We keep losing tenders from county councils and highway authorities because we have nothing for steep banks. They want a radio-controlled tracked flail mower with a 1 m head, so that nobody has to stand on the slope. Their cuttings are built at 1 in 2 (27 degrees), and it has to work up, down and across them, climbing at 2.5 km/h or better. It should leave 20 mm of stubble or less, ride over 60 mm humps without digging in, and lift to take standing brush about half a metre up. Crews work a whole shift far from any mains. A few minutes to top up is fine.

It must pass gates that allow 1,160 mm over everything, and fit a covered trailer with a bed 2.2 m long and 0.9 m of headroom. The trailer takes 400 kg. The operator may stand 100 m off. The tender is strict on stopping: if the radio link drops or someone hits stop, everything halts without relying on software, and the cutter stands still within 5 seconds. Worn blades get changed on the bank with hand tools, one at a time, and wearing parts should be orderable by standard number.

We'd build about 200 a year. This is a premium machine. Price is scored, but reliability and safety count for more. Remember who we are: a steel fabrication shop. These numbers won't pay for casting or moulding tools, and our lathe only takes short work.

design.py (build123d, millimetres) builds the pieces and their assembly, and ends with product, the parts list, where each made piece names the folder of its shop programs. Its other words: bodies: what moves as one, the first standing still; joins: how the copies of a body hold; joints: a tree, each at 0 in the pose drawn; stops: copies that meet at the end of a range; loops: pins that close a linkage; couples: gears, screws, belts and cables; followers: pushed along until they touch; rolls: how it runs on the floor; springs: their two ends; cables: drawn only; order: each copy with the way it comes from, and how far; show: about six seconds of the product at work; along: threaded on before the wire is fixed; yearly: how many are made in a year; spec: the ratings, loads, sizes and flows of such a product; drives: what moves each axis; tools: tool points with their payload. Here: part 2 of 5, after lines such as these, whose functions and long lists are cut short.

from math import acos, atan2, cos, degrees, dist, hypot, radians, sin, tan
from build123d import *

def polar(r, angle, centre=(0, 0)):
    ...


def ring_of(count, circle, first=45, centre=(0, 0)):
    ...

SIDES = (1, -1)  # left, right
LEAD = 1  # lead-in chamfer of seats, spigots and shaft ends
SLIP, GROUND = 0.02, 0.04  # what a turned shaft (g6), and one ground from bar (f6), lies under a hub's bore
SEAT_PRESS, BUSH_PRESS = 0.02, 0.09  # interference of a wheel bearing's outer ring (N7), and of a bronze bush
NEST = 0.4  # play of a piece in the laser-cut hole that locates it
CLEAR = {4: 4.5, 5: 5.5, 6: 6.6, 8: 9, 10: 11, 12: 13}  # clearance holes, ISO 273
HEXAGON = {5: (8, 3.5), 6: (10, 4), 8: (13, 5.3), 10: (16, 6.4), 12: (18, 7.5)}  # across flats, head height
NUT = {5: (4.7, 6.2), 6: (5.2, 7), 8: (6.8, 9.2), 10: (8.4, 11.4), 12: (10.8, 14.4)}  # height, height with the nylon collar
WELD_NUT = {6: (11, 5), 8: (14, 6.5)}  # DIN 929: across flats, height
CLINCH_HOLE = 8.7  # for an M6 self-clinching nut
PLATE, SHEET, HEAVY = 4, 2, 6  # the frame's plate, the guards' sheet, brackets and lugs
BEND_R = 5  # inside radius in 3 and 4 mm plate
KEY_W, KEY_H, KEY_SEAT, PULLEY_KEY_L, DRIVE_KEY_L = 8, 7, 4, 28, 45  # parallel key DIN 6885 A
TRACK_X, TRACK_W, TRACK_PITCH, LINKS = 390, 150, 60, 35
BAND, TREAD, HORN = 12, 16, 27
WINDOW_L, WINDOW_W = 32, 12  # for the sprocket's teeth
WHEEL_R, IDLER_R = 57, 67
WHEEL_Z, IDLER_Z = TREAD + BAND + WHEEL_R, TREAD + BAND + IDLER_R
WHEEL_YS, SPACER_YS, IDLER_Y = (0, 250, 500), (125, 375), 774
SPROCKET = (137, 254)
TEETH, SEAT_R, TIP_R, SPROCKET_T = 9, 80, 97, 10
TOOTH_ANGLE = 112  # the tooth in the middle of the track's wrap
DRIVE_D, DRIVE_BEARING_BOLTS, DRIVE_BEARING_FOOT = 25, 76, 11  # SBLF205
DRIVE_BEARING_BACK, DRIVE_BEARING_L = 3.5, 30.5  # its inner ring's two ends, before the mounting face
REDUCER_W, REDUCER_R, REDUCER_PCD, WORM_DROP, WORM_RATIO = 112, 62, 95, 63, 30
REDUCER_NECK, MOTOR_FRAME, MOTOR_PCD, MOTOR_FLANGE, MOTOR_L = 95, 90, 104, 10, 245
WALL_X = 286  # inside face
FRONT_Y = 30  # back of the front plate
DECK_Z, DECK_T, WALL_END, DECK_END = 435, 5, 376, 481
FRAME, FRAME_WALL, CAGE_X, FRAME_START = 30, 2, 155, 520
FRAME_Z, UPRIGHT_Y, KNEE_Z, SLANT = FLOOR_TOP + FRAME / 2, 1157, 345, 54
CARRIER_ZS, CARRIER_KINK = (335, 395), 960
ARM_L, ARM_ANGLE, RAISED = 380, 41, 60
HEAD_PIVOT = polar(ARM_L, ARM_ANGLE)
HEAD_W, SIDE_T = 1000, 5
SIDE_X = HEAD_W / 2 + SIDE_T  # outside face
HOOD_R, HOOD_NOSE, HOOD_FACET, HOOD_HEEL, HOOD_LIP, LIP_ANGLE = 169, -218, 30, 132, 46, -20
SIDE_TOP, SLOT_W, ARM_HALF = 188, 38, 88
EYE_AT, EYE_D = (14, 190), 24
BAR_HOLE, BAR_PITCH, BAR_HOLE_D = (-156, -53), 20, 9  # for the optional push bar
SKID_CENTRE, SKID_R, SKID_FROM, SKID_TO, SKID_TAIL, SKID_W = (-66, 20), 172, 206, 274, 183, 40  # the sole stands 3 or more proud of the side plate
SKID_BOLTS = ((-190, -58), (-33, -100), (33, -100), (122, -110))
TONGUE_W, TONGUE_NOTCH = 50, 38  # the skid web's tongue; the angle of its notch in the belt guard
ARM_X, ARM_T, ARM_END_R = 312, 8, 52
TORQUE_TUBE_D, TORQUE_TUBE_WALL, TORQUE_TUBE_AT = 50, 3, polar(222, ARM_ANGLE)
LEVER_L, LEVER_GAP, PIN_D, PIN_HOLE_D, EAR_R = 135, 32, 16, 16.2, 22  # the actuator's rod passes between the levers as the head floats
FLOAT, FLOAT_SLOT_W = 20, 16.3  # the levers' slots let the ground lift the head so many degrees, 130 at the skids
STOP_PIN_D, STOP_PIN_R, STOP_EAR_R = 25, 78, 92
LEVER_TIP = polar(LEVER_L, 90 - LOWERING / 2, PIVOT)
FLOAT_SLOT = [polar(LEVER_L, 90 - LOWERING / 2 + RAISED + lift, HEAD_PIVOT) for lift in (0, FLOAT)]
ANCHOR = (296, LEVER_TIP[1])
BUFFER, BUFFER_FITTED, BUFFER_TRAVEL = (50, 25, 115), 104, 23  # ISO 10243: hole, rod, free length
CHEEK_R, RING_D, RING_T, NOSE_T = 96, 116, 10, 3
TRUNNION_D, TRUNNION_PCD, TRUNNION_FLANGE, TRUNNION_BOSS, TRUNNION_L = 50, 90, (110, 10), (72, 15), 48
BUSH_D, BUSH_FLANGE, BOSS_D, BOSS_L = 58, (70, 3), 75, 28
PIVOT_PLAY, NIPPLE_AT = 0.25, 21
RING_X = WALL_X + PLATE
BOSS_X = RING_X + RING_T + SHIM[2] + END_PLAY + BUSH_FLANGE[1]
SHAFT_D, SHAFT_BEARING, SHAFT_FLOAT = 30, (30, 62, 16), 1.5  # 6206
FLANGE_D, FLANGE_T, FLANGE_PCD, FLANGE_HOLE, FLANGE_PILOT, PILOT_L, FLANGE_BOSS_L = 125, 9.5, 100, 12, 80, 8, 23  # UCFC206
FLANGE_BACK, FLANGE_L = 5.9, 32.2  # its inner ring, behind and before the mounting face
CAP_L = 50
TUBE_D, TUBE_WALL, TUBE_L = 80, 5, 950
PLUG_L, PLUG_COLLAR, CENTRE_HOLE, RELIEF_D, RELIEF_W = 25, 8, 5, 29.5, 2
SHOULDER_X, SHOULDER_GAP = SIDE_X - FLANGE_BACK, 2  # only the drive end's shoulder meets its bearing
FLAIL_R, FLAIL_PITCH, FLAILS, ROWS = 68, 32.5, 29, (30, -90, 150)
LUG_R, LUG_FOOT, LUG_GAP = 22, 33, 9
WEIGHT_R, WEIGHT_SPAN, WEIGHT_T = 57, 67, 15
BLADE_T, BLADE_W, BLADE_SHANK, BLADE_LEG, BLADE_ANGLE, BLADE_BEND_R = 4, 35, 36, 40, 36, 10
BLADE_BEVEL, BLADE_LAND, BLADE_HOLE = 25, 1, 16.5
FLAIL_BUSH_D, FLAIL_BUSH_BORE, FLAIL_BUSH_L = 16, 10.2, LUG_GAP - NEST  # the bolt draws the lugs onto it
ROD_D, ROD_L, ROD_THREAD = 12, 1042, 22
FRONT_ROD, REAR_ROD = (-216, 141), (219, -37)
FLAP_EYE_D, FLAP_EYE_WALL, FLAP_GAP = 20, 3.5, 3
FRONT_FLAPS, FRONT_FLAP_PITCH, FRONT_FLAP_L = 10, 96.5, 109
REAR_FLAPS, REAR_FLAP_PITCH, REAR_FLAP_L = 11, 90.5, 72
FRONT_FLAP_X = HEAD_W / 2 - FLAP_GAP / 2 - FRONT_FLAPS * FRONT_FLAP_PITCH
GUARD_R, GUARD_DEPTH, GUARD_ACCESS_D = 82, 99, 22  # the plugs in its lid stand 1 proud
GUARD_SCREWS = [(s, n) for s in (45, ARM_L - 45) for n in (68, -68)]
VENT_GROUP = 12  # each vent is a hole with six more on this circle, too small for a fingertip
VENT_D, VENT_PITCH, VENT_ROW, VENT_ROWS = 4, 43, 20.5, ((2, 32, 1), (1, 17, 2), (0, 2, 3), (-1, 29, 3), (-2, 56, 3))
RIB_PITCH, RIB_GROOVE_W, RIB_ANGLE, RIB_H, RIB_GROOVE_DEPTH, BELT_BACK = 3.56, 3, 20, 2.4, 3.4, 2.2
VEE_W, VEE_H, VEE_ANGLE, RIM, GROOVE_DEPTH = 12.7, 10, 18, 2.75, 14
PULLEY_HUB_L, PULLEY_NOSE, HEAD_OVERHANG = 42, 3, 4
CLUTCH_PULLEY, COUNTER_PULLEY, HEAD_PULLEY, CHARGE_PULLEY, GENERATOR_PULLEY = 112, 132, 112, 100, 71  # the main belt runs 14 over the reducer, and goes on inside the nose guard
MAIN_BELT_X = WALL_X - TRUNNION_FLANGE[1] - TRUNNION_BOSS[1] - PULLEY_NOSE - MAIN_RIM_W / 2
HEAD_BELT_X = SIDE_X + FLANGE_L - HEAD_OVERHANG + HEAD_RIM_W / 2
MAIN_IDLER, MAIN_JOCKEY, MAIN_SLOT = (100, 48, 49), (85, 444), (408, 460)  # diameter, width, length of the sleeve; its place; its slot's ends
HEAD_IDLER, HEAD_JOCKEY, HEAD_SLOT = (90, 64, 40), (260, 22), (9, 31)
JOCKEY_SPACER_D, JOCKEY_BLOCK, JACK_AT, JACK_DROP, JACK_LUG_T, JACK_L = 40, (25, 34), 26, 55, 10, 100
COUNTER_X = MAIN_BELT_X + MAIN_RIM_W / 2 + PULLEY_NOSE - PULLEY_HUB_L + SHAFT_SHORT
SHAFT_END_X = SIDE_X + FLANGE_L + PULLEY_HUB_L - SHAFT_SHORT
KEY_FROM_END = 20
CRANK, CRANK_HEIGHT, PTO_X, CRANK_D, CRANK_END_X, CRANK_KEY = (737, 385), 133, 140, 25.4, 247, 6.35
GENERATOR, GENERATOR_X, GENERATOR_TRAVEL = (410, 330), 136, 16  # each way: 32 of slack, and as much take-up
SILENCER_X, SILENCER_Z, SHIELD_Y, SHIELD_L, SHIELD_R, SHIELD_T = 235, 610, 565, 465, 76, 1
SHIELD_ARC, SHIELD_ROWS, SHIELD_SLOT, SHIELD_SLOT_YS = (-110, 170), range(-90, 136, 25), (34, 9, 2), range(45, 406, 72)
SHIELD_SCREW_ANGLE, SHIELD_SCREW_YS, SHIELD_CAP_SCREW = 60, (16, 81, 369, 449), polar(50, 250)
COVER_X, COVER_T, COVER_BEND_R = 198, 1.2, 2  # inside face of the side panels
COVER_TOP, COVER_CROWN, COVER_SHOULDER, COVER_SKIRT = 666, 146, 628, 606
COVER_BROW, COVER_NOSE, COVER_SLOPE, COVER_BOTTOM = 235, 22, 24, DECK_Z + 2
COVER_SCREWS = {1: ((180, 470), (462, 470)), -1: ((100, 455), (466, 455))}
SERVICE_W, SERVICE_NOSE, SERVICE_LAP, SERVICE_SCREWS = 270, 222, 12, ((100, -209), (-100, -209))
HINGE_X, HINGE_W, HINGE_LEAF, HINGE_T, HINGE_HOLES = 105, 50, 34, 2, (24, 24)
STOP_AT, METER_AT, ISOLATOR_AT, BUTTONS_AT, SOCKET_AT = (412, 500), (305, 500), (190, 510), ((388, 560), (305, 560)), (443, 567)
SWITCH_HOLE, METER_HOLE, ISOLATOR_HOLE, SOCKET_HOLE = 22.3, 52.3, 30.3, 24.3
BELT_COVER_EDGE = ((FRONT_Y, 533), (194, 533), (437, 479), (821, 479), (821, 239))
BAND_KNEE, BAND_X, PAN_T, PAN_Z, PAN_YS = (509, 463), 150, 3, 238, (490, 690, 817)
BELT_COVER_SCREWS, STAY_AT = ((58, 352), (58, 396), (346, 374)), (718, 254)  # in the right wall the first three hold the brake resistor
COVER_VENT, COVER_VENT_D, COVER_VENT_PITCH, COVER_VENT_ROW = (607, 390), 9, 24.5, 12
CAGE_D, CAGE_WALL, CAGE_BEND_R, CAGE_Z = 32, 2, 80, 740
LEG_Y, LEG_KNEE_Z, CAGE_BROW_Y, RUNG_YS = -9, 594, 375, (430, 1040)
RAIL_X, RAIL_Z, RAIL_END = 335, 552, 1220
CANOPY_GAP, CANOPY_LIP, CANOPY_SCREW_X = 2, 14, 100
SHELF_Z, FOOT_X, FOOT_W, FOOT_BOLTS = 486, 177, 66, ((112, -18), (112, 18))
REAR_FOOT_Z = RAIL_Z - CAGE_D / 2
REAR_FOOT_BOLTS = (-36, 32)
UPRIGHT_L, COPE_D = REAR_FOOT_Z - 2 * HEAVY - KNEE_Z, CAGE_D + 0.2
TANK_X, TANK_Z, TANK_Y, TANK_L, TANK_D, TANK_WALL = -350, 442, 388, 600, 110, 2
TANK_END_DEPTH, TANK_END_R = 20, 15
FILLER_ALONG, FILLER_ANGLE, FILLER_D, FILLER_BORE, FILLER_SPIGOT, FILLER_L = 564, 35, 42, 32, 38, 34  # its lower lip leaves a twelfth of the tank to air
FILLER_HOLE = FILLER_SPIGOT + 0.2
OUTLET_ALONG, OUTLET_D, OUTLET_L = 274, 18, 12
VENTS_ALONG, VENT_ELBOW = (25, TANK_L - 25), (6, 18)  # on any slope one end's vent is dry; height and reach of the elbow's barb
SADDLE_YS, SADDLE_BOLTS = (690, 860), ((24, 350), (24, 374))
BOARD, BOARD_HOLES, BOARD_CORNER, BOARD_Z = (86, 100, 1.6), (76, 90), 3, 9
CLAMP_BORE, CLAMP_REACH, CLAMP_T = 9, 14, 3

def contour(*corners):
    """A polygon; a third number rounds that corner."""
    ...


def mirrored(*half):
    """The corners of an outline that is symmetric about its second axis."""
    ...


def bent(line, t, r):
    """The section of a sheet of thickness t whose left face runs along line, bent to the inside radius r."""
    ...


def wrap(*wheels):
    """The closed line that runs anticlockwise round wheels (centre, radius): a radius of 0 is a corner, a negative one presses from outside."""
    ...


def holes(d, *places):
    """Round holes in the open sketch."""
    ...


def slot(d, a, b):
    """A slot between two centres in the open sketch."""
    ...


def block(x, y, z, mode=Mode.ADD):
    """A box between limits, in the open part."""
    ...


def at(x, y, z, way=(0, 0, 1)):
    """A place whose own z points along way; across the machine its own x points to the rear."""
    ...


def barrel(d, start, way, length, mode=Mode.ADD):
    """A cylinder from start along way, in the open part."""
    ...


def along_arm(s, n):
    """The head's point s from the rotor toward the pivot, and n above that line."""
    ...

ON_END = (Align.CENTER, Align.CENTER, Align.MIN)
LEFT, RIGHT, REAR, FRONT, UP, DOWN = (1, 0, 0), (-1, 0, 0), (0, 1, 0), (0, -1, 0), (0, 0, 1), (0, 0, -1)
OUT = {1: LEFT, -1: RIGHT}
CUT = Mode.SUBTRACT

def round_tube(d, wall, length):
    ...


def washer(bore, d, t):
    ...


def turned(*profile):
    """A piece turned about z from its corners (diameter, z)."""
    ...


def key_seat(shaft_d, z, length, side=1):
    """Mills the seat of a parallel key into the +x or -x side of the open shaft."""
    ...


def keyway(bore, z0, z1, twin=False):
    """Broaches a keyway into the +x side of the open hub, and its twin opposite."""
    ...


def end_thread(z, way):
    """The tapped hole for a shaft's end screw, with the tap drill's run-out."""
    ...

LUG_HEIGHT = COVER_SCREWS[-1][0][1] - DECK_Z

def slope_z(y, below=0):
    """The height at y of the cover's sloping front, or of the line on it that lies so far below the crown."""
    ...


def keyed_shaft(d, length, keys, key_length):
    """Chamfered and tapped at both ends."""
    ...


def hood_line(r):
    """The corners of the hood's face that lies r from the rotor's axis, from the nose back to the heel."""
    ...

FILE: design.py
def side_plate(left):
    """The rotor goes in through the slot from below. The left plate runs on to the pivot and carries the belt drive."""
    brow, toe, heel = (-227, SIDE_TOP), (-SLOT_W / 2, -146), (237, -90)
    chin, sole, lip, ear = (-219, -49), (-66, -148), (SLOT_W / 2, -143), (EYE_AT[0], SIDE_TOP + 26)
    with BuildPart() as part:
        with BuildSketch(Plane.YZ) as sketch:
            with BuildLine():
                ThreePointArc(brow, (-240, 75), chin)
                ThreePointArc(chin, (-151, -125), sole)
                Polyline(sole, toe, (-SLOT_W / 2, 0), (SLOT_W / 2, 0), lip)
                ThreePointArc(lip, (125, -128), heel)
                if left:
                    back = along_arm(240, -ARM_HALF)
                    Polyline(heel, (heel[0] - 5, 36), back, along_arm(ARM_L, -ARM_HALF))
                    ThreePointArc(along_arm(ARM_L, -ARM_HALF), along_arm(ARM_L + ARM_HALF, 0), along_arm(ARM_L, ARM_HALF))
                    Polyline(along_arm(ARM_L, ARM_HALF), along_arm(175, ARM_HALF), ear)
                else:
                    Line(heel, (heel[0], -10))
                    ThreePointArc((heel[0], -10), (184, 132), ear)
                Polyline(ear, (-80, SIDE_TOP), brow)
            make_face()
            for corner, r in ((brow, 18), (toe, 24), (lip, 24), (heel, 28), (ear, 30), ((-80, SIDE_TOP), 200), *([(back, 30), (along_arm(175, ARM_HALF), 20)] if left else [])):
                fillet(sketch.vertices().sort_by_distance(corner)[0], r)
            holes(FLANGE_PILOT + NEST, (0, 0))
            holes(CLEAR[10], *ring_of(4, FLANGE_PCD), *SKID_BOLTS)
            holes(ROD_D + 0.5, FRONT_ROD, REAR_ROD)
            holes(EYE_D, EYE_AT)
            holes(BAR_HOLE_D, *[(BAR_HOLE[0], BAR_HOLE[1] + k * BAR_PITCH) for k in range(7)], *[(BAR_HOLE[0] - k * BAR_PITCH, BAR_HOLE[1] + 3 * BAR_PITCH - k * 4) for k in (1, 2)])
            if left:
                holes(FLANGE_PILOT + NEST, HEAD_PIVOT)
                holes(CLEAR[10], *ring_of(4, FLANGE_PCD, centre=HEAD_PIVOT))
                holes(CLEAR[8], *[along_arm(*p) for p in GUARD_SCREWS])
                slot(CLEAR[12], *[along_arm(HEAD_JOCKEY[0], n) for n in HEAD_SLOT])
        extrude(amount=SIDE_T)
    return part.part


def make_left_side_plate():
    return side_plate(True)


def make_right_side_plate():
    return side_plate(False)


def hood_seat():
    """Three corners by which arms and levers stand on the hood's back."""
    _, front, crest, _ = hood_line(HOOD_R + PLATE)
    return [(polar(12, -HOOD_FACET, front), 0), (crest, 0), (polar(100, -2 * HOOD_FACET, crest), 0)]


STOP_PIN_AT, STOP_PIN_X = along_arm(ARM_L - STOP_PIN_R, 0), RING_X + 2
STOP_PIN_L = ARM_X + ARM_T - STOP_PIN_X


def make_head_arm():
    with BuildPart() as part:
        with BuildSketch(Plane.YZ):
            make_face(wrap(*hood_seat(), (HEAD_PIVOT, ARM_END_R)))
            holes(BOSS_D + NEST, HEAD_PIVOT)
            holes(STOP_PIN_D + NEST, STOP_PIN_AT)
            holes(TORQUE_TUBE_D + NEST, TORQUE_TUBE_AT)
        extrude(amount=ARM_T / 2, both=True)
    return part.part


def make_stop_pin():
    with BuildPart() as part:
        Cylinder(STOP_PIN_D / 2, STOP_PIN_L, align=ON_END)
    return part.part


def make_lever():
    """The actuator's pin pulls on the end of the slot, and runs free along it when the skids ride over a rise."""
    with BuildPart() as part:
        with BuildSketch(Plane.YZ):
            make_face(wrap(*hood_seat(), (TORQUE_TUBE_AT, 45), *[(end, EAR_R) for end in FLOAT_SLOT]))
            slot(FLOAT_SLOT_W, *FLOAT_SLOT)
            holes(TORQUE_TUBE_D + NEST, TORQUE_TUBE_AT)
        extrude(amount=HEAVY)
    return part.part


TORQUE_TUBE_L = 2 * (ARM_X + ARM_T + 6)


def make_torque_tube():
    return round_tube(TORQUE_TUBE_D, TORQUE_TUBE_WALL, TORQUE_TUBE_L)


def make_pivot_boss():
    with BuildPart() as part:
        add(turned((BUSH_D, LEAD), (BUSH_D + 2 * LEAD, 0), (BOSS_D, 0), (BOSS_D, BOSS_L), (BUSH_D + LEAD, BOSS_L), (BUSH_D, BOSS_L - LEAD / 2)))
        barrel(6, (0, 0, NIPPLE_AT), LEFT, BOSS_D, CUT)
    return part.part


def make_shaft_sleeve():
    """Covers the countershaft and ties the left side plate to its arm; it ends 1 short of the bearing's spigot."""
    return round_tube(TUBE_D, TUBE_WALL, SIDE_X - PILOT_L - 1 - BOSS_X - BOSS_L)


def make_sleeve_flange():
    """Joins the sleeve to the side plate, and is tapped for the countershaft's outer bearing."""
    with BuildPart() as part:
        with BuildSketch():
            Circle(FLANGE_D / 2)
            holes(FLANGE_PILOT + NEST, (0, 0))
            holes(10, *ring_of(4, FLANGE_PCD))
        extrude(amount=RING_T)
    return part.part


def make_pivot_bush():
    """Pressed in with its grease hole under the nipple; its flange is captive against the cheek."""
    (flange_d, flange_t), bore, d = BUSH_FLANGE, TRUNNION_D, BUSH_D + BUSH_PRESS
    with BuildPart() as part:
        add(turned((bore, LEAD / 2 - flange_t), (bore + LEAD, -flange_t), (flange_d, -flange_t), (flange_d, 0), (d, 0), (d, BOSS_L - LEAD), (d - 2 * LEAD, BOSS_L), (bore, BOSS_L)))
        barrel(4, (0, 0, NIPPLE_AT), LEFT, BUSH_D, CUT)
    return part.part


def make_trunnion():
    """Bolted inside the cheek: the head turns on its spigot, and the countershaft's inner bearing floats in its boss (H7)."""
    (flange_d, flange_t), (boss_d, boss_l) = TRUNNION_FLANGE, TRUNNION_BOSS
    seat, depth = SHAFT_BEARING[1], SHAFT_BEARING[2] + SHAFT_FLOAT
    back, d = -flange_t - boss_l, TRUNNION_D - PIVOT_PLAY
    with BuildPart() as part:
        add(turned((37, TRUNNION_L), (37, back + depth + 2), (52, back + depth + 2), (52, back + depth), (seat, back + depth), (seat, back + LEAD / 2), (seat + LEAD, back), (boss_d, back), (boss_d, -flange_t),
                   (flange_d, -flange_t), (flange_d, 0), (d, 0), (d, TRUNNION_L - LEAD), (d - 2 * LEAD, TRUNNION_L)))
        for x, y in ring_of(4, TRUNNION_PCD):
            barrel(CLEAR[8], (x, y, 0), DOWN, flange_t, CUT)
    return part.part


PIN_GRIP, PIN_HEAD, PIN_GROOVE, PIN_TIP = LEVER_GAP + 2 * HEAVY + 0.3, (22, 4), (12, 1.5), 4.5  # groove for DIN 6799 12


def make_clevis_pin():
    (head_d, head_t), (groove_d, groove_w) = PIN_HEAD, PIN_GROOVE
    end = PIN_GRIP + groove_w + PIN_TIP
    return turned((0, -head_t), (head_d, -head_t), (head_d, 0), (PIN_D, 0), (PIN_D, PIN_GRIP), (groove_d, PIN_GRIP), (groove_d, PIN_GRIP + groove_w),
                  (PIN_D, PIN_GRIP + groove_w), (PIN_D, end - LEAD), (PIN_D - 2 * LEAD, end), (0, end))


def skid_line(r):
    """Nose, middle and end of the skid's curve at the radius r, and the end of its straight tail."""
    nose, middle, end = (polar(r, a, SKID_CENTRE) for a in (SKID_FROM, (SKID_FROM + SKID_TO) / 2, SKID_TO))
    return nose, middle, end, polar(SKID_TAIL, SKID_TO + 90, end)


def make_skid():
    outer, inner = skid_line(SKID_R), skid_line(SKID_R - SIDE_T)
    with BuildPart() as part:
        with BuildSketch(Plane.YZ):
            with BuildLine():
                ThreePointArc(*outer[:3])
                Polyline(*outer[2:], inner[3], inner[2])
                ThreePointArc(*inner[:3])
                Line(inner[0], outer[0])
            make_face()
        extrude(amount=SKID_W / 2, both=True)
    return part.part


def make_skid_web():
    """Bolted to the side plate; its tongue shuts the rotor's slot up to the bearing's flange."""
    nose, middle, end, tail = skid_line(SKID_R - SIDE_T)
    top, half, r = -GUARD_R - 2, TONGUE_W / 2, FLANGE_D / 2 + 0.5
    tip = -(r ** 2 - half ** 2) ** 0.5
    with BuildPart() as part:
        with BuildSketch(Plane.YZ):
            with BuildLine():
                ThreePointArc(nose, middle, end)
                Polyline(end, tail, (tail[0] + 6, -96), (62, -106), (48, top), (half, top), (half, tip))
                ThreePointArc((half, tip), (0, -r), (-half, tip))
                Polyline((-half, tip), (-half, top), (-48, top), (-66, -110))
                ThreePointArc((-66, -110), polar(SKID_R - 38, 240, SKID_CENTRE), polar(SKID_R - 40, SKID_FROM, SKID_CENTRE))
                Line(polar(SKID_R - 40, SKID_FROM, SKID_CENTRE), nose)
            make_face()
            holes(CLEAR[10], *SKID_BOLTS)
        extrude(amount=SIDE_T / 2, both=True)
    return part.part


def make_rotor_tube():
    """The welded rotor is straightened, ground on its journals and balanced in two planes; its trim weights differ from one to the next and aren't drawn"""
    return round_tube(TUBE_D, TUBE_WALL, TUBE_L)


JOURNAL_D = SHAFT_D - SLIP
DRIVE_JOURNAL = (SHOULDER_X - TUBE_L / 2, SHAFT_END_X - TUBE_L / 2)
PLAIN_JOURNAL = (DRIVE_JOURNAL[0] - SHOULDER_GAP, SIDE_X + FLANGE_L + 2 - TUBE_L / 2)


def rotor_stub(journal, stock, centre_hole=0):
    """Plugs the tube's end. With stock it is the turned blank: the journal not yet relieved and ground."""
    (shoulder, end), plug, d = journal, TUBE_D - 2 * TUBE_WALL - 0.3, JOURNAL_D + 2 * stock
    relief = [(d, shoulder)] if stock else [(RELIEF_D, shoulder), (RELIEF_D, shoulder + RELIEF_W), (d, shoulder + RELIEF_W)]
    centre = [(centre_hole, end), (0, end - centre_hole / 2 / tan(radians(30)))] if centre_hole else [(0, end)]
    return turned((0, -PLUG_L), (plug - 2 * LEAD, -PLUG_L), (plug, LEAD - PLUG_L), (plug, 0), (TUBE_D - 4, 0), (TUBE_D - 4, PLUG_COLLAR), (36, PLUG_COLLAR), (36, shoulder),
                  *relief, (d, end - LEAD - stock), (JOURNAL_D - 2 * LEAD, end), *centre)


def make_drive_stub(stock=0):
    with BuildPart() as part:
        add(rotor_stub(DRIVE_JOURNAL, stock))
        end_thread(DRIVE_JOURNAL[1], -1)
        key_seat(SHAFT_D, DRIVE_JOURNAL[1] - KEY_FROM_END, PULLEY_KEY_L)
    return part.part


def make_plain_stub(stock=0):
    return rotor_stub(PLAIN_JOURNAL, stock, CENTRE_HOLE)


def make_lug():
    with BuildPart() as part:
        with BuildSketch():
            make_face(wrap((polar(TUBE_D / 2, -LUG_FOOT), 0), ((FLAIL_R, 0), LUG_R), (polar(TUBE_D / 2, LUG_FOOT), 0)))
            holes(TUBE_D, (0, 0))
            holes(10.5, (FLAIL_R, 0))
        extrude(amount=HEAVY)
    return part.part


def make_balance_weight():
    """One row has nine flails, the others ten: six of these make up its 31.5 kg mm."""
    with BuildPart() as part:
        with BuildSketch():
            add(contour((0, 0), polar(2 * WEIGHT_R, -WEIGHT_SPAN / 2), polar(2 * WEIGHT_R, WEIGHT_SPAN / 2)))
            Circle(WEIGHT_R, mode=Mode.INTERSECT)
            holes(TUBE_D, (0, 0))
        extrude(amount=WEIGHT_T / 2, both=True)
    return part.part


def make_flail_bush():
    return washer(FLAIL_BUSH_BORE, FLAIL_BUSH_D, FLAIL_BUSH_L)


def make_blade():
    """Half of a Y flail, hanging from its eye; both edges of the bent leg are ground."""
    knee = (0, -BLADE_SHANK)
    tip = polar(BLADE_LEG, BLADE_ANGLE - 90, knee)
    run, half = (BLADE_T - BLADE_LAND) / tan(radians(BLADE_BEVEL)), BLADE_W / 2
    leg_end = Plane((tip[0], 0, tip[1]), x_dir=(0, 1, 0), z_dir=(-sin(radians(BLADE_ANGLE)), 0, cos(radians(BLADE_ANGLE))))
    with BuildPart() as part:
        with BuildSketch(Plane.XZ):
            add(bent([tip, knee, (0, 0)], BLADE_T, BLADE_BEND_R))
        extrude(amount=half, both=True)
        barrel(BLADE_W, (0, 0, 0), LEFT, BLADE_T)
        barrel(BLADE_HOLE, (0, 0, 0), LEFT, BLADE_T, CUT)
        with BuildSketch(leg_end):
            for s in SIDES:
                add(contour((s * half, 0), (s * (half - run), 0), (s * half, BLADE_LAND - BLADE_T)))
        extrude(amount=2 * BLADE_LEG, mode=CUT)
    return part.part


def make_flap_rod():
    with BuildPart() as part:
        Cylinder(ROD_D / 2, ROD_L, align=ON_END)
    return part.part


def flap(pitch, length):
    with BuildPart() as part:
        with BuildSketch(Plane.XZ):
            add(contour((0, -FLAP_EYE_D / 2), (0, -length, 2), (pitch - FLAP_GAP, -length, 2), (pitch - FLAP_GAP, -FLAP_EYE_D / 2)))
        extrude(amount=PLATE / 2, both=True)
    return part.part


def make_front_flap():
    return flap(FRONT_FLAP_PITCH, FRONT_FLAP_L)

def make_rear_flap():
    return flap(REAR_FLAP_PITCH, REAR_FLAP_L)


def make_front_flap_eye():
    return round_tube(FLAP_EYE_D, FLAP_EYE_WALL, FRONT_FLAP_PITCH - FLAP_GAP)


def make_rear_flap_eye():
    return round_tube(FLAP_EYE_D, FLAP_EYE_WALL, REAR_FLAP_PITCH - FLAP_GAP)


def make_flap_spacer():
    return round_tube(15, 1.2, HEAD_W / 2 + FRONT_FLAP_X - 2)


# ---------------------------------------------------------------- belt drive and guards

COUNTER_L, COUNTER_BEARING_X = SHAFT_END_X - COUNTER_X, WALL_X - TRUNNION_FLANGE[1] - TRUNNION_BOSS[1]
COUNTER_KEYS = ((KEY_FROM_END, 1), (COUNTER_L - KEY_FROM_END, 1))


def make_countershaft():
    return keyed_shaft(SHAFT_D, COUNTER_L, COUNTER_KEYS, PULLEY_KEY_L)


def make_countershaft_spacer():
    """With it the end bolts clamp both pulleys and both bearings' inner rings."""
    return round_tube(35, 2, SHOULDER_X - COUNTER_BEARING_X - SHAFT_BEARING[2])


def make_main_jockey_spacer():
    return washer(CLEAR[12], JOCKEY_SPACER_D, MAIN_BELT_X - MAIN_IDLER[2] / 2 - COVER_X)


def make_head_jockey_spacer():
    return washer(CLEAR[12], JOCKEY_SPACER_D, HEAD_BELT_X - HEAD_IDLER[2] / 2 - SIDE_X)


def make_jockey_block():
    """The nut of an idler's axle, behind its slot. The jack screw draws it down and keeps it from turning, so one spanner does all."""
    side, length = JOCKEY_BLOCK
    with BuildPart() as part:
        with BuildSketch():
            Rectangle(side, side)
            holes(12, (0, 0))
        extrude(amount=length)
        barrel(CLEAR[8], (0, -side / 2, JACK_AT), REAR, side, CUT)
    return part.part


def make_jack_lug():
    with BuildPart() as part:
        with BuildSketch(Plane.XZ):
            add(contour(*mirrored((15, 0), (15, JACK_AT + 10, 8))))
            holes(8, (0, JACK_AT))
        extrude(amount=-JACK_LUG_T)
    return part.part


def make_guard_rear_band():
    """Half of the guard's wall; the halves are butt welded."""
    with BuildPart() as part:
        with BuildSketch(Plane.YZ):
            SlotCenterToCenter(ARM_L, 2 * GUARD_R)
            SlotCenterToCenter(ARM_L, 2 * (GUARD_R - SHEET), mode=CUT)
            Rectangle(ARM_L, ARM_L, align=(Align.MIN, Align.CENTER), mode=CUT)
        extrude(amount=GUARD_DEPTH - SHEET)
    return part.part


def make_guard_band():
    """The half round the rotor's pulley steps over the skid web's tongue."""
    centre = (-ARM_L / 2, 0)
    with BuildPart() as part:
        add(make_guard_rear_band())
        with BuildSketch(Plane.YZ):
            add(contour(centre, *[polar(2 * GUARD_R, 270 - ARM_ANGLE + s * TONGUE_NOTCH / 2, centre) for s in (-1, 1)]))
        extrude(amount=SIDE_T + NEST, mode=CUT)
    return part.part


def make_guard_lid():
    vents = [(first + k * VENT_PITCH, row * VENT_ROW) for row, first, count in VENT_ROWS for k in range(count)]
    with BuildPart() as part:
        with BuildSketch(Plane.YZ):
            SlotCenterPoint((ARM_L / 2, 0), (0, 0), 2 * GUARD_R)
            holes(GUARD_ACCESS_D, *GUARD_SCREWS)
            holes(VENT_D, *[hole for vent in (*vents, *[(ARM_L - s, -n) for s, n in vents]) for hole in (vent, *ring_of(6, VENT_GROUP, centre=vent))])
        extrude(amount=SHEET)
    return part.part


def make_guard_plug():
    """Closes the hole in the lid through which a guard screw is reached."""
    d = GUARD_ACCESS_D
    return turned((0, -SHEET - 3), (d - 1, -SHEET - 3), (d + 1, -SHEET), (d, -SHEET), (d, 0), (d + 3, 0), (d + 3, 1), (0, 1))


def make_guard_tab():
    with BuildPart() as part:
        with BuildSketch():
            add(contour(*mirrored((12, GUARD_R - SHEET - GUARD_SCREWS[0][1]), (12, -8.5, 8))))
            holes(CLEAR[8], (0, 0))
        extrude(amount=PLATE)
    return part.part


def make_belt_cover():
    """The vented left side cover, over the clutch and the main belt."""
    step, bottom = 325, BELT_COVER_EDGE[-1][1]
    with BuildPart() as part:
        with BuildSketch(Plane.YZ):
            add(contour((FRONT_Y, step, 4), *[(*p, 2 * SHEET) for p in BELT_COVER_EDGE], (420, bottom, 10), (280, step, 10)))
            holes(CLEAR[6], *BELT_COVER_SCREWS, STAY_AT)
            holes(COVER_VENT_D, *[(COVER_VENT[0] + (k + row / 2) * COVER_VENT_PITCH, COVER_VENT[1] - row * COVER_VENT_ROW) for row in range(5) for k in range(6)])
        extrude(amount=SHEET)
    return part.part


def make_belt_cover_band():
    """Behind the orange cover it reaches over clutch and generator belt to the crankcase; its cut corner passes the frame."""
    (front, top), brow, *_, (rear, bottom) = BELT_COVER_EDGE
    bottom += 2 * SHEET
    with BuildPart() as part:
        with BuildSketch(Plane.YZ.offset(BAND_X)):
            add(bent([(front + 2 * SHEET, top), brow, BAND_KNEE, (rear, BAND_KNEE[1]), (rear, bottom)], SHEET, SHEET))
        extrude(amount=RING_X - BAND_X)
        band_start = BAND_KNEE[1] + (BAND_KNEE[0] - DECK_END - 4) * (top - BAND_KNEE[1]) / (BAND_KNEE[0] - brow[0])
        with BuildSketch(Plane((0, DECK_END + 4, band_start), x_dir=LEFT, z_dir=(0, brow[0] - BAND_KNEE[0], top - BAND_KNEE[1]))):
            Rectangle(2 * (COVER_X + 6), 2 * ARM_L)
        extrude(amount=rear, mode=CUT)
        with BuildSketch(Plane.XZ.offset(-rear)):
            add(contour((BAND_X, bottom), (CAGE_X + 7, bottom), (BAND_X, bottom + 60)))
        extrude(amount=SHEET, mode=CUT)
    return part.part


def cover_section():
    half, drop = COVER_X + 2 * COVER_T, COVER_TOP - COVER_SHOULDER
    return bent(mirrored((-half, COVER_SKIRT - COVER_TOP), (-half, -drop), (-COVER_CROWN, 0)), COVER_T, COVER_BEND_R)


def cover_length(length, way):
    """A length of the cover's roof that runs from the mitre at the brow, rearward or forward."""
    with BuildPart() as part:
        with BuildSketch(Plane.XZ.offset(way * 20)):
            add(cover_section())
        extrude(amount=-way * (length + 20))
        split(bisect_by=Plane((0, 0, 0), z_dir=(0, way, tan(radians(COVER_SLOPE / 2)))), keep=Keep.TOP)
    return part.part


ROOF_L, OPENING_W = DECK_END - COVER_BROW, SERVICE_W - 2 * SERVICE_LAP
HINGE_SCREW_XS = [s * HINGE_X + k * HINGE_HOLES[0] / 2 for s in SIDES for k in SIDES]


def make_cover_roof():
    with BuildPart() as part:
        add(cover_length(ROOF_L, 1))
        with BuildSketch():
            RectangleRounded(OPENING_W, 2 * (ROOF_L - SERVICE_LAP), 4)
        extrude(amount=-COVER_T, mode=CUT)
    return part.part


def make_service_lid():
    """With two screws out it swings up 40 degrees between the hoops, over batteries, fuses, drivers and the main belt's jack screw."""
    nose = polar(SERVICE_NOSE, 180 + COVER_SLOPE)
    with BuildPart() as part:
        with BuildSketch(Plane.YZ):
            add(bent([(ROOF_L, 0), (0, 0), nose], COVER_T, COVER_T))
        extrude(amount=SERVICE_W / 2, both=True)
        for x, y in SERVICE_SCREWS:
            barrel(CLEAR[6], (x, *polar(y, COVER_SLOPE)), (0, *polar(1, 90 + COVER_SLOPE)), COVER_T, CUT)
        for x in HINGE_SCREW_XS:
            barrel(CLEAR[5], (x, ROOF_L + COVER_T - HINGE_HOLES[1], 0), UP, COVER_T, CUT)
    return part.part


def make_cover_front():
    with BuildPart() as part:
        add(cover_length((COVER_BROW - COVER_NOSE) / cos(radians(COVER_SLOPE)), -1))
        with BuildSketch():
            RectangleRounded(OPENING_W, 2 * (-SERVICE_SCREWS[0][1] - SERVICE_LAP), 20)
            with Locations(*SERVICE_SCREWS):
                Circle(CLINCH_HOLE / 2)
        extrude(amount=-COVER_T, mode=CUT)
    return part.part


def cover_side(side):
    below = COVER_TOP - COVER_SHOULDER + 4
    with BuildPart() as part:
        with BuildSketch(Plane.YZ):
            add(contour((FRONT_Y + 1, COVER_BOTTOM, 3), (DECK_END, COVER_BOTTOM), (DECK_END, COVER_TOP - below), (COVER_BROW + below * tan(radians(COVER_SLOPE / 2)), COVER_TOP - below), (FRONT_Y + 1, slope_z(FRONT_Y + 1, below))))
            holes(CLEAR[6], *COVER_SCREWS[side])
            if side > 0:
                holes(SOCKET_HOLE, SOCKET_AT)
                slot(JOCKEY_SPACER_D + 4, *[(MAIN_JOCKEY[0], z) for z in MAIN_SLOT])  # clears the idler's spacer
            else:
                holes(SWITCH_HOLE, STOP_AT, *BUTTONS_AT)
                holes(METER_HOLE, METER_AT)
                holes(ISOLATOR_HOLE, ISOLATOR_AT)
        extrude(amount=COVER_T)
    return part.part


def make_cover_left():
    return cover_side(1)


def make_switch_panel():
    return cover_side(-1)


def make_cover_back():
    half = COVER_X + 2 * COVER_T
    with BuildPart() as part:
        with BuildSketch(Plane.XZ):
            add(contour(*mirrored((half, COVER_BOTTOM, 3), (half, COVER_SHOULDER, COVER_BEND_R + COVER_T), (COVER_CROWN, COVER_TOP, COVER_BEND_R + COVER_T))))
            holes(CLEAR[5], *[(x, COVER_TOP + COVER_T - HINGE_HOLES[1]) for x in HINGE_SCREW_XS])
        extrude(amount=-COVER_T)
    return part.part


def shield_way(angle):
    return (cos(radians(angle)), 0, sin(radians(angle)))


def make_heat_shield():
    """Rolled round the silencer, open toward the engine."""
    start, end = SHIELD_ARC
    with BuildPart() as part:
        with BuildSketch(Plane.XZ):
            with BuildLine():
                outer = CenterArc((0, 0), SHIELD_R, start, end - start)
                inner = CenterArc((0, 0), SHIELD_R - SHIELD_T, start, end - start)
                Line(outer @ 0, inner @ 0)
                Line(outer @ 1, inner @ 1)
            make_face()
        extrude(amount=-SHIELD_L)
        with BuildSketch(*[Plane((0, 0, 0), x_dir=REAR, z_dir=shield_way(angle)) for angle in SHIELD_ROWS]):
            with Locations(*[(y, 0) for y in SHIELD_SLOT_YS]):
                RectangleRounded(*SHIELD_SLOT)
        extrude(amount=SHIELD_R + 1, mode=CUT)
        for y in SHIELD_SCREW_YS:
            barrel(CLEAR[5], (0, y, 0), shield_way(SHIELD_SCREW_ANGLE), SHIELD_R + 1, CUT)
    return part.part


def make_shield_cap():
    with BuildPart() as part:
        with BuildSketch(Plane.XZ):
            Circle(SHIELD_R - SHIELD_T - 0.5)
            for r, span in ((60, 56), (42, 60)):
                for middle in (0, 90, 180):
                    with BuildLine(mode=Mode.PRIVATE) as line:
                        CenterArc((0, 0), r, middle - span / 2, span)
                    SlotArc(line.wire(), 8, mode=CUT)
            holes(CLEAR[5], SHIELD_CAP_SCREW)
        extrude(amount=-SHIELD_T)
    return part.part


# ---------------------------------------------------------------- cage and tank

HOOP_LINE = [(0, LEG_Y, SHELF_Z + PLATE), (0, LEG_Y, LEG_KNEE_Z), (0, CAGE_BROW_Y, CAGE_Z), (0, UPRIGHT_Y, CAGE_Z), (0, UPRIGHT_Y, REAR_FOOT_Z)]
RAIL_LINE = [(x, y, 0) for x, y in mirrored((FOOT_X + PLATE, LEG_Y), (RAIL_X, LEG_Y), (RAIL_X, RAIL_END))]


def cage_tube(corners):
    with BuildPart() as part:
        with BuildLine() as path:
            FilletPolyline(*corners, radius=CAGE_BEND_R)
        with BuildSketch(Plane(corners[0], z_dir=Vector(corners[1]) - Vector(corners[0]))):
            Circle(CAGE_D / 2)
            Circle(CAGE_D / 2 - CAGE_WALL, mode=CUT)
        sweep(path=path.wire())
    return part.part


def make_hoop():
    return cage_tube(HOOP_LINE)


def make_waist_rail():
    return cage_tube(RAIL_LINE)


RUNG_L = 2 * (CAGE_X - 8)


def make_rung():
    """Coped at both ends to sit on the hoops."""
    with BuildPart() as part:
        with BuildSketch(Plane.YZ):
            Circle(CAGE_D / 2)
            Circle(CAGE_D / 2 - CAGE_WALL, mode=CUT)
        extrude(amount=RUNG_L / 2, both=True)
        with Locations(*[(s * CAGE_X, 0, 0) for s in SIDES]):
            Cylinder(COPE_D / 2, 2 * CAGE_D, mode=CUT)
    return part.part


CANOPY_YS = (RUNG_YS[0] + CAGE_D / 2, RUNG_YS[1] - CAGE_D / 2)
CANOPY_SCREWS = [(s * CANOPY_SCREW_X, y + way * LUG_HEIGHT) for y, way in zip(CANOPY_YS, SIDES) for s in SIDES]


def make_canopy():
    """Lies between hoops and rungs, and keeps branches off the engine. It comes off by hand, for the air cleaner and the dipstick."""
    half, front, rear = CAGE_X - CAGE_D / 2 - CANOPY_GAP, CANOPY_YS[0] + CANOPY_GAP, CANOPY_YS[1] - CANOPY_GAP
    with BuildPart() as part:
        with BuildSketch(Plane.XZ.offset(-front)):
            add(bent(mirrored((-half, SHEET / 2 - CANOPY_LIP), (-half, SHEET / 2)), SHEET, SHEET))
        extrude(amount=front - rear)
        for x, y in CANOPY_SCREWS:
            barrel(CLEAR[6], (x, y, SHEET / 2), DOWN, SHEET, CUT)
    return part.part


def make_front_foot():
    """The hoop stands on it, and the waist rail butts against its flange."""
    with BuildPart() as part:
        with BuildSketch(Plane.XZ):
            add(bent([(FOOT_X + PLATE, RAIL_Z + 20 - SHELF_Z), (FOOT_X + PLATE, 0), (98, 0)], PLATE, BEND_R))
        extrude(amount=FOOT_W / 2 - 2, both=True)
        for x, y in FOOT_BOLTS:
            barrel(CLEAR[8], (x, y, 0), UP, PLATE, CUT)
    return part.part


def make_rear_foot():
    with BuildPart() as part:
        with BuildSketch():
            add(contour(*mirrored((20, REAR_FOOT_BOLTS[0] - 14, 6), (20, RAIL_END - UPRIGHT_Y + 10, 6))))
            holes(CLEAR[8], *[(0, y) for y in REAR_FOOT_BOLTS])
        extrude(amount=HEAVY)
    return part.part


OUTLET_WAY = (0, *polar(1, 180 + FILLER_ANGLE))


def make_tank_tube():
    with BuildPart() as part:
        with BuildSketch(Plane.YZ):
            Circle(TANK_D / 2)
            Circle(TANK_D / 2 - TANK_WALL, mode=CUT)
        extrude(amount=TANK_L)
        barrel(FILLER_HOLE, (FILLER_ALONG, 0, 0), UP, TANK_D, CUT)
        barrel(OUTLET_D, (OUTLET_ALONG, 0, 0), OUTLET_WAY, TANK_D, CUT)
        for along in VENTS_ALONG:
            barrel(OUTLET_D, (along, 0, 0), [-v for v in OUTLET_WAY], TANK_D, CUT)
    return part.part


def make_tank_end():
    with BuildPart() as part:
        with BuildSketch(Plane.XZ):
            add(bent([(TANK_D / 2, TANK_END_DEPTH), (TANK_D / 2, 0), (0, 0)], TANK_WALL, TANK_END_R))
        revolve(axis=Axis.Z)
    return part.part


def make_outlet_boss():
    """M10 x 1 for the fuel tap or a vent elbow."""
    return washer(10, OUTLET_D, OUTLET_L)


FILLER_SINK, FILLER_THREAD, FILLER_PITCH = 8, 14, 2


def make_filler_neck():
    """M42 x 2 for the cap."""
    relief = FILLER_L - FILLER_THREAD
    return turned((FILLER_BORE, -FILLER_SINK), (FILLER_SPIGOT, -FILLER_SINK), (FILLER_SPIGOT, relief), (FILLER_D, relief), (FILLER_D, FILLER_L - 1.5), (FILLER_D - 3, FILLER_L), (FILLER_BORE, FILLER_L))


def make_saddle():
    """Welded under the tank and screwed to its carrier."""
    wall, foot = -WALL_X - PLATE, CARRIER_ZS[0] + 3
    with BuildPart() as part:
        with BuildSketch(Plane.XY.offset(foot)):
            add(bent([(wall, 38), (wall, -PLATE), (TANK_X - 25, -PLATE)], PLATE, BEND_R))
        extrude(amount=TANK_Z - foot - 36)
        with BuildSketch(Plane.XZ):
            with Locations((TANK_X, TANK_Z)):
                Circle(TANK_D / 2)
            add(contour((wall - 35, foot), (TANK_X - 25, foot + 40), (TANK_X - 25, foot)))
        extrude(amount=PLATE, mode=CUT)
        for y, z in SADDLE_BOLTS:
            barrel(CLEAR[6], (wall, y, z), RIGHT, PLATE, CUT)
    return part.part


def make_control_board():
    with BuildPart() as part:
        with BuildSketch():
            RectangleRounded(*BOARD[:2], BOARD_CORNER)
            with GridLocations(*BOARD_HOLES, 2, 2):
                Circle(1.6, mode=CUT)
        extrude(amount=BOARD[2])
    return part.part


# ---------------------------------------------------------------- bought: fasteners and bearings

def make_bolt(d, length):
    flats, height = HEXAGON[d]
    with BuildPart() as part:
        with BuildSketch():
            RegularPolygon(flats / 2, 6, major_radius=False)
        extrude(amount=height)
        barrel(d, (0, 0, 0), DOWN, length)
    return part.part


def make_nut(d, locking=True):
    (height, total), flats = NUT[d], HEXAGON[d][0]
    with BuildPart() as part:
        with BuildSketch():
            RegularPolygon(flats / 2, 6, major_radius=False)
        extrude(amount=height)
        if locking:
            barrel(0.9 * flats, (0, 0, 0), UP, total)
        barrel(d, (0, 0, 0), UP, total, CUT)
    return part.part


def make_weld_nut(d):
    flats, height = WELD_NUT[d]
    with BuildPart() as part:
        with BuildSketch():
            RegularPolygon(flats / 2, 6, major_radius=False)
            holes(d, (0, 0))
        extrude(amount=height)
    return part.part


def make_clinch_nut():
    return turned((6, -0.9), (CLINCH_HOLE, -0.9), (CLINCH_HOLE, 0), (11, 0), (11, 4), (6, 4))


def make_grease_nipple():
    with BuildPart() as part:
        with BuildSketch():
            RegularPolygon(3.5, 6, major_radius=False)
        extrude(amount=3)
        add(turned((0, -5.5), (6, -5.5), (6, 3), (4.5, 3), (4.5, 6), (6.5, 7.5), (4.5, 10.5), (0, 10.5)))
    return part.part


def make_cable_clamp(bore, reach):
    r = bore / 2 + CLAMP_T / 2
    with BuildPart() as part:
        with BuildSketch(Plane.YZ):
            add(contour((-7, 0), (reach, 0), (reach, CLAMP_T), (-7, CLAMP_T)))
            with Locations((reach, r)):
                Circle(r)
            holes(bore, (reach, r))
        extrude(amount=6, both=True)
        barrel(CLEAR[6], (0, 0, 0), UP, CLAMP_T, CUT)
    return part.part


def make_lid_hinge():
    """Drawn shut, about the corner that its leaves lie on."""
    half, knuckle = HINGE_W / 2, (4, 5)
    with BuildPart() as part:
        with BuildSketch(Plane.YZ):
            add(contour((-HINGE_LEAF, 0), (0, 0), (0, -HINGE_LEAF), (HINGE_T, -HINGE_LEAF), (HINGE_T, 0), knuckle, (0, HINGE_T), (-HINGE_LEAF, HINGE_T)))
            with Locations(knuckle):
                Circle(4.5)
        extrude(amount=half, both=True)
        for s in SIDES:
            barrel(11, (s * half, *knuckle), OUT[s], 2)
            barrel(CLEAR[5], (s * HINGE_HOLES[0] / 2, -HINGE_HOLES[1], 0), UP, HINGE_T, CUT)
            barrel(CLEAR[5], (s * HINGE_HOLES[0] / 2, 0, -HINGE_HOLES[1]), REAR, HINGE_T, CUT)
    return part.part


def make_screw(d, length, head_d, head_h):
    with BuildPart() as part:
        barrel(head_d, (0, 0, 0), UP, head_h)
        barrel(d, (0, 0, 0), DOWN, length)
        with BuildSketch(Plane.XY.offset(head_h)):
            RegularPolygon(0.38 * d, 6, major_radius=False)
        extrude(amount=-head_h / 2, mode=CUT)
    return part.part


def make_stud(d, length):
    with BuildPart() as part:
        barrel(d, (0, 0, 0), DOWN, length)
    return part.part


def make_wing_screw():
    with BuildPart() as part:
        add(turned((0, -12), (6, -12), (6, 0), (13, 0), (10, 7), (0, 7)))
        with BuildSketch(Plane.XZ):
            add(contour(*mirrored((5, 1), (16, 8, 3), (14, 15, 3), (4, 7))))
        extrude(amount=1.25, both=True)
    return part.part


def make_key(length):
    with BuildPart() as part:
        with BuildSketch(Plane.YZ):
            SlotOverall(length, KEY_W, rotation=90)
        extrude(amount=KEY_H)
    return part.part


def make_clip():
    with BuildPart() as part:
        with BuildSketch():
            Circle(11.5)
            Circle(PIN_GROOVE[0] / 2, mode=CUT)
            Rectangle(12, 10, align=(Align.MIN, Align.CENTER), mode=CUT)
        extrude(amount=1.3)
    return part.part


def raceway(bearing, play):
    """Corners of the face between a bearing's rings; the balls are drawn as a rib on the inner one."""
    bore, d, width = bearing
    low, high = (bore + share * (d - bore) + 2 * play for share in (0.32, 0.7))
    return [(low, 0), (low, width / 4 - play), (high, width / 4 - play), (high, 3 * width / 4 + play), (low, 3 * width / 4 + play), (low, width)]


def make_inner_ring(bearing):
    return turned((bearing[0], bearing[2]), (bearing[0], 0), *raceway(bearing, 0))


def make_outer_ring(bearing):
    return turned((bearing[1], bearing[2]), (bearing[1], 0), *raceway(bearing, 0.05))


SET_SCREW_Z, COLLAR_D = FLANGE_L - 5, 44


def make_flange_housing():
    with BuildPart() as part:
        add(turned((COLLAR_D + 0.1, -PILOT_L), (FLANGE_PILOT, -PILOT_L), (FLANGE_PILOT, 0), (FLANGE_D, 0), (FLANGE_D, FLANGE_T, 2), (76, FLANGE_T), (74, FLANGE_BOSS_L - 6), (62, FLANGE_BOSS_L - 6), (62, FLANGE_BOSS_L),
                   (COLLAR_D + 0.1, FLANGE_BOSS_L), (COLLAR_D + 0.1, 17), (52.1, 17), (52.1, 3), (COLLAR_D + 0.1, 3)))
        for d, length in ((8, 13), (4.5, 21)):  # the grease nipple
            barrel(d, (-30, 0, 9), shield_way(150), length)
        with Locations(at(-30, 0, 9, shield_way(150)) * Pos(0, 0, 19)):
            Sphere(3.2)
        for x, y in ring_of(4, FLANGE_PCD):
            barrel(FLANGE_HOLE, (x, y, 0), UP, FLANGE_T, CUT)
    return part.part


def make_flange_insert():
    with BuildPart() as part:
        add(turned((SHAFT_D, -FLANGE_BACK), (COLLAR_D, -FLANGE_BACK), (COLLAR_D, 3.05), (52, 3.05), (52, 16.95), (COLLAR_D, 16.95), (COLLAR_D, FLANGE_L), (SHAFT_D, FLANGE_L)))
        barrel(6, (0, 0, SET_SCREW_Z), RIGHT, COLLAR_D, CUT)
    return part.part


def make_bearing_cap():
    return turned((62, FLANGE_BOSS_L - 6), (68, FLANGE_BOSS_L - 6), (66, CAP_L, 6), (0, CAP_L), (0, CAP_L - 2), (62, CAP_L - 2, 4))


def make_tube_plug():
    bore = TORQUE_TUBE_D - 2 * TORQUE_TUBE_WALL
    return turned((0, 0), (bore - 4, 0), (bore - 4, -12), (bore - 2, -12), (bore + 1, -10), (bore + 1, -3), (bore, -2), (bore, 0), (TORQUE_TUBE_D, 0), (TORQUE_TUBE_D, 4, 2), (0, 4))


def make_drive_housing():
    with BuildPart() as part:
        with BuildSketch():
            make_face(wrap(((DRIVE_BEARING_BOLTS / 2, 0), 10), ((0, 0), 33), ((-DRIVE_BEARING_BOLTS / 2, 0), 10), ((0, 0), 33)))
            holes(CLEAR[8], *ring_of(2, DRIVE_BEARING_BOLTS, 0))
        extrude(amount=DRIVE_BEARING_FOOT)
        barrel(56, (0, 0, 0), UP, 22)
        barrel(34.1, (0, 0, 0), UP, 22, CUT)
        barrel(42.1, (0, 0, 4), UP, 14, CUT)
    return part.part


def make_drive_insert():
    return turned((DRIVE_D, DRIVE_BEARING_BACK), (34, DRIVE_BEARING_BACK), (34, 4.05), (42, 4.05), (42, 17.95), (34, 17.95), (34, DRIVE_BEARING_L), (DRIVE_D, DRIVE_BEARING_L))


# ---------------------------------------------------------------- bought: tracks, gearmotors, actuator

def track_line(offset):
    return wrap(((WHEEL_YS[0], WHEEL_Z), WHEEL_R + offset), ((IDLER_Y, IDLER_Z), IDLER_R + offset), (SPROCKET, SEAT_R + offset))


def frustum(base, top, height):
    with BuildPart() as part:
        with BuildSketch():
            Rectangle(*base)
        with BuildSketch(Plane.XY.offset(height)):
            Rectangle(*top)
        loft()
    return part.part


def make_track():
    """Rubber on steel cords and cores, with four rows of tread blocks, two of guide horns, and windows for the sprocket."""
    cord = track_line(BAND / 2)
    first = cord.param_at_point(polar(SEAT_R + BAND / 2, TOOTH_ANGLE, SPROCKET))

    def link(k):
        place, ahead = cord.position_at((first + k / LINKS) % 1), cord.tangent_at((first + k / LINKS) % 1)
        return Plane(place, x_dir=ahead, z_dir=ahead.cross(Vector(UP))).location

    sunk = 5
    edge_block, middle_block, horn = frustum((48, 36), (22, 22), TREAD + sunk), frustum((40, 28), (18, 18), TREAD + sunk), frustum((27, 23), (11, 8), HORN + 1)
    with BuildPart() as part:
        with BuildSketch(Plane.XY.offset(-TRACK_W / 2)):
            make_face(track_line(BAND))
            make_face(track_line(0), mode=CUT)
        extrude(amount=TRACK_W)
        with Locations(*[link(k) * Pos(0, s * (TRACK_W / 2 - 18.5), BAND / 2 - sunk) for k in range(LINKS) for s in SIDES]):
            add(edge_block)
        with Locations(*[link(k + 0.5) * Pos(0, s * 23, BAND / 2 - sunk) for k in range(LINKS) for s in SIDES]):
            add(middle_block)
        with Locations(*[link(k + 0.5) * Pos(0, s * 21, 1 - BAND / 2) * Rot(180, 0, 0) for k in range(LINKS) for s in SIDES]):
            add(horn)
        with Locations(*[link(k) for k in range(LINKS)]):
            Box(WINDOW_L, WINDOW_W, 2 * BAND, mode=CUT)
        split(bisect_by=Plane.ZX, keep=Keep.TOP)
    return part.part


MOTOR_SCREWS = ring_of(4, MOTOR_PCD)
MOTOR_SHAFT = (19, 40)
MOTOR_SOCKETS = ((26, 150, 58, 30), (16, 228, 54, 20))  # power and encoder: diameter, place along the motor, height over its axis, reach forward


def make_reducer_case():
    half = MOTOR_FRAME / 2
    with BuildPart() as part:
        barrel(2 * REDUCER_R, (-REDUCER_W / 2, 0, 0), LEFT, REDUCER_W)
        block((-32, 32), (-72, REDUCER_NECK), (-WORM_DROP - 34, -WORM_DROP + 30))
        block((-half, half), (REDUCER_NECK - 14, REDUCER_NECK), (-WORM_DROP - half, -WORM_DROP + half))
        for x in (-26, -13, 0, 13, 26):  # cooling ribs
            block((x - 1.5, x + 1.5), (-76, -70), (-WORM_DROP - 31, -WORM_DROP + 26))
        barrel(102, (-15.1, 0, 0), LEFT, 30.2, CUT)
        barrel(40.1, (-REDUCER_W / 2, 0, 0), LEFT, REDUCER_W, CUT)
        barrel(36.1, (0, -62.1, -WORM_DROP), REAR, 147.2, CUT)
        barrel(30.1, (0, 0, -WORM_DROP), REAR, REDUCER_NECK, CUT)
        barrel(70, (0, REDUCER_NECK, -WORM_DROP), FRONT, 4, CUT)
        for s in SIDES:
            for y, z in ring_of(4, REDUCER_PCD):
                barrel(8, (s * REDUCER_W / 2, y, z), OUT[-s], 18, CUT)
        for x, z in MOTOR_SCREWS:
            barrel(6, (x, REDUCER_NECK, z - WORM_DROP), FRONT, 14, CUT)
    return part.part


def make_worm_wheel():
    half = REDUCER_W / 2
    with BuildPart() as part:
        add(turned((DRIVE_D, -half), (40, -half), (40, -15), (98, -15), (98, 15), (40, 15), (40, half), (DRIVE_D, half)))
        keyway(DRIVE_D, -half, half)
    return part.part


def make_worm():
    (d, length), end = MOTOR_SHAFT, REDUCER_NECK - 5
    with BuildPart() as part:
        add(turned((0, -62), (36, -62), (36, -46), (27, -46), (27, 46), (36, 46), (36, 85), (30, 85), (30, end), (d, end), (d, REDUCER_NECK - length), (0, REDUCER_NECK - length)))
        block((0, d / 2 + 2.8), (-3, 3), (REDUCER_NECK - length, end), CUT)
    return part.part


def make_motor_stator():
    """Stator, end shields, spring-applied brake and encoder cover, with angled power and signal sockets that point forward."""
    with BuildPart() as part:
        with BuildSketch():
            RectangleRounded(MOTOR_FRAME, MOTOR_FRAME, 6)
            holes(CLEAR[6], *MOTOR_SCREWS)
        extrude(amount=MOTOR_FLANGE)
        add(turned((0, -3), (70, -3), (70, 0), (86, 0), (86, 165), (82, 165), (82, 215), (70, 215), (70, MOTOR_L, 5), (0, MOTOR_L)))
        for d, along, height, reach in MOTOR_SOCKETS:
            block((-d / 2, d / 2), (-height - d / 2, -25), (along - d / 2, along + d / 2))
            barrel(d - 2, (0, -height, along), DOWN, reach)
        barrel(20.1, (0, 0, -3), UP, 228, CUT)
        barrel(50.6, (0, 0, 24.9), UP, 120.2, CUT)
        barrel(62.6, (0, 0, 184.9), UP, 6.2, CUT)
    return part.part


def make_motor_rotor():
    d, length = MOTOR_SHAFT
    with BuildPart() as part:
        add(turned((0, -length), (d, -length), (d, -5), (20, -5), (20, 25), (50, 25), (50, 145), (20, 145), (20, 185), (62, 185), (62, 191), (20, 191), (20, 222), (0, 222)))
        block((0, d / 2 + 2.5), (-3, 3), (2 - length, -8))
    return part.part


ACTUATOR_L = ANCHOR[0] - LEVER_TIP[0]

def make_actuator():
    """Gear case, motor and outer tube, drawn from the rear eye."""
    half = LEVER_GAP / 2 - 0.3
    with BuildPart() as part:
        barrel(34, (-half, 0, 0), LEFT, 2 * half)
        block((-half, half), (-36, 0), (-17, 17))
        with BuildSketch(Plane.XZ.offset(36)):
            make_face(wrap(((0, 0), 30), ((62, 0), 37)))
        extrude(amount=38)
        barrel(46, (0, -74, 0), FRONT, ACTUATOR_L - 114)
        barrel(66, (62, -74, 0), FRONT, 115)
        barrel(PIN_D + 0.1, (-half, 0, 0), LEFT, 2 * half, CUT)
        barrel(38.1, (0, -82, 0), FRONT, 182, CUT)
        barrel(30.1, (0, -82, 0), FRONT, ACTUATOR_L, CUT)
    return part.part


def make_actuator_rod():
    half = LEVER_GAP / 2 - 0.3
    with BuildPart() as part:
        barrel(32, (-half, 0, 0), LEFT, 2 * half)
        block((-half, half), (0, 28), (-8, 8))
        barrel(30, (0, 28, 0), REAR, ACTUATOR_L - 112)
        barrel(38, (0, ACTUATOR_L - 84, 0), FRONT, 29)
        barrel(PIN_D + 0.1, (-half, 0, 0), LEFT, 2 * half, CUT)
    return part.part


def make_buffer_spring():
    return washer(BUFFER[1], BUFFER[0], BUFFER_FITTED)


# ---------------------------------------------------------------- bought: engine, pulleys, belts

def vee_half(depth):
    return VEE_W / 2 - depth * tan(radians(VEE_ANGLE))


def vee_rim(d, middle):
    """Corners (diameter, z) of a pulley's groove, for the datum diameter d."""
    return [(d + 2 * (RIM - depth), middle + s * vee_half(depth)) for s, depth in ((-1, 0), (-1, GROOVE_DEPTH), (1, GROOVE_DEPTH), (1, 0))]


def rib_line(ribs, height):
    """Corners (across, depth) of a row of ribs or grooves."""
    return [((k - (ribs - 1) / 2) * RIB_PITCH + s * (RIB_GROOVE_W / 2 - depth * tan(radians(RIB_ANGLE))), depth) for k in range(ribs) for s, depth in ((-1, 0), (-1, height), (1, height), (1, 0))]


def ribbed_rim(d, ribs, middle):
    return [(d - 2 * depth, middle + z) for z, depth in rib_line(ribs, RIB_GROOVE_DEPTH)]


def make_pulley(d, ribs, back, width):
    front, web = back + width, d - 24
    dish = [(web, PULLEY_NOSE), (web + 2, back)] if back < PULLEY_NOSE else []
    with BuildPart() as part:
        add(turned((SHAFT_D, 0), (38, 0), (38, PULLEY_NOSE), *dish, (d, back), *ribbed_rim(d, ribs, back + width / 2), (d, front), (web + 2, front), (web, PULLEY_HUB_L), (SHAFT_D, PULLEY_HUB_L)))
        keyway(SHAFT_D, 0, PULLEY_HUB_L)
    return part.part


def belt(corners, *wheels):
    """A section (across, outward) swept round wheels."""
    line = wrap(*wheels)
    with BuildPart() as part:
        with BuildSketch(Plane(line @ 0, x_dir=UP, z_dir=line % 0)):
            add(contour(*corners))
        sweep(path=line)
    return part.part


def make_ribbed_belt(ribs, *wheels):
    half = ribs * RIB_PITCH / 2
    return belt([(-half, BELT_BACK), (-half, 0), *[(z, -depth) for z, depth in rib_line(ribs, RIB_H)], (half, 0), (half, BELT_BACK)], *wheels)


def make_charge_belt():
    return belt(mirrored((vee_half(VEE_H), RIM - VEE_H), (vee_half(0), RIM)), (GENERATOR, GENERATOR_PULLEY / 2), (CRANK, CHARGE_PULLEY / 2))


def make_jockey_roller(d, width, sleeve):
    """Drawn about its middle; the balls are a rib on the sleeve."""
    hub = sleeve / 2 - 1
    half = [(d, width / 2), (d - 8, width / 2), (d - 10, hub - 2), (44, hub - 2), (44, hub), (25.1, hub), (25.1, hub - 3), (32.1, hub - 3)]
    return turned(*half, *[(size, -z) for size, z in reversed(half)])


def make_jockey_sleeve(length):
    half = [(12.2, length / 2), (25, length / 2), (25, length / 2 - 4.05), (32, length / 2 - 4.05)]
    return turned(*half, *[(d, -z) for d, z in reversed(half)])


def crank_keyway(z0, z1):
    block((0, CRANK_D / 2 + 3.2), (-CRANK_KEY / 2, CRANK_KEY / 2), (z0, z1), CUT)
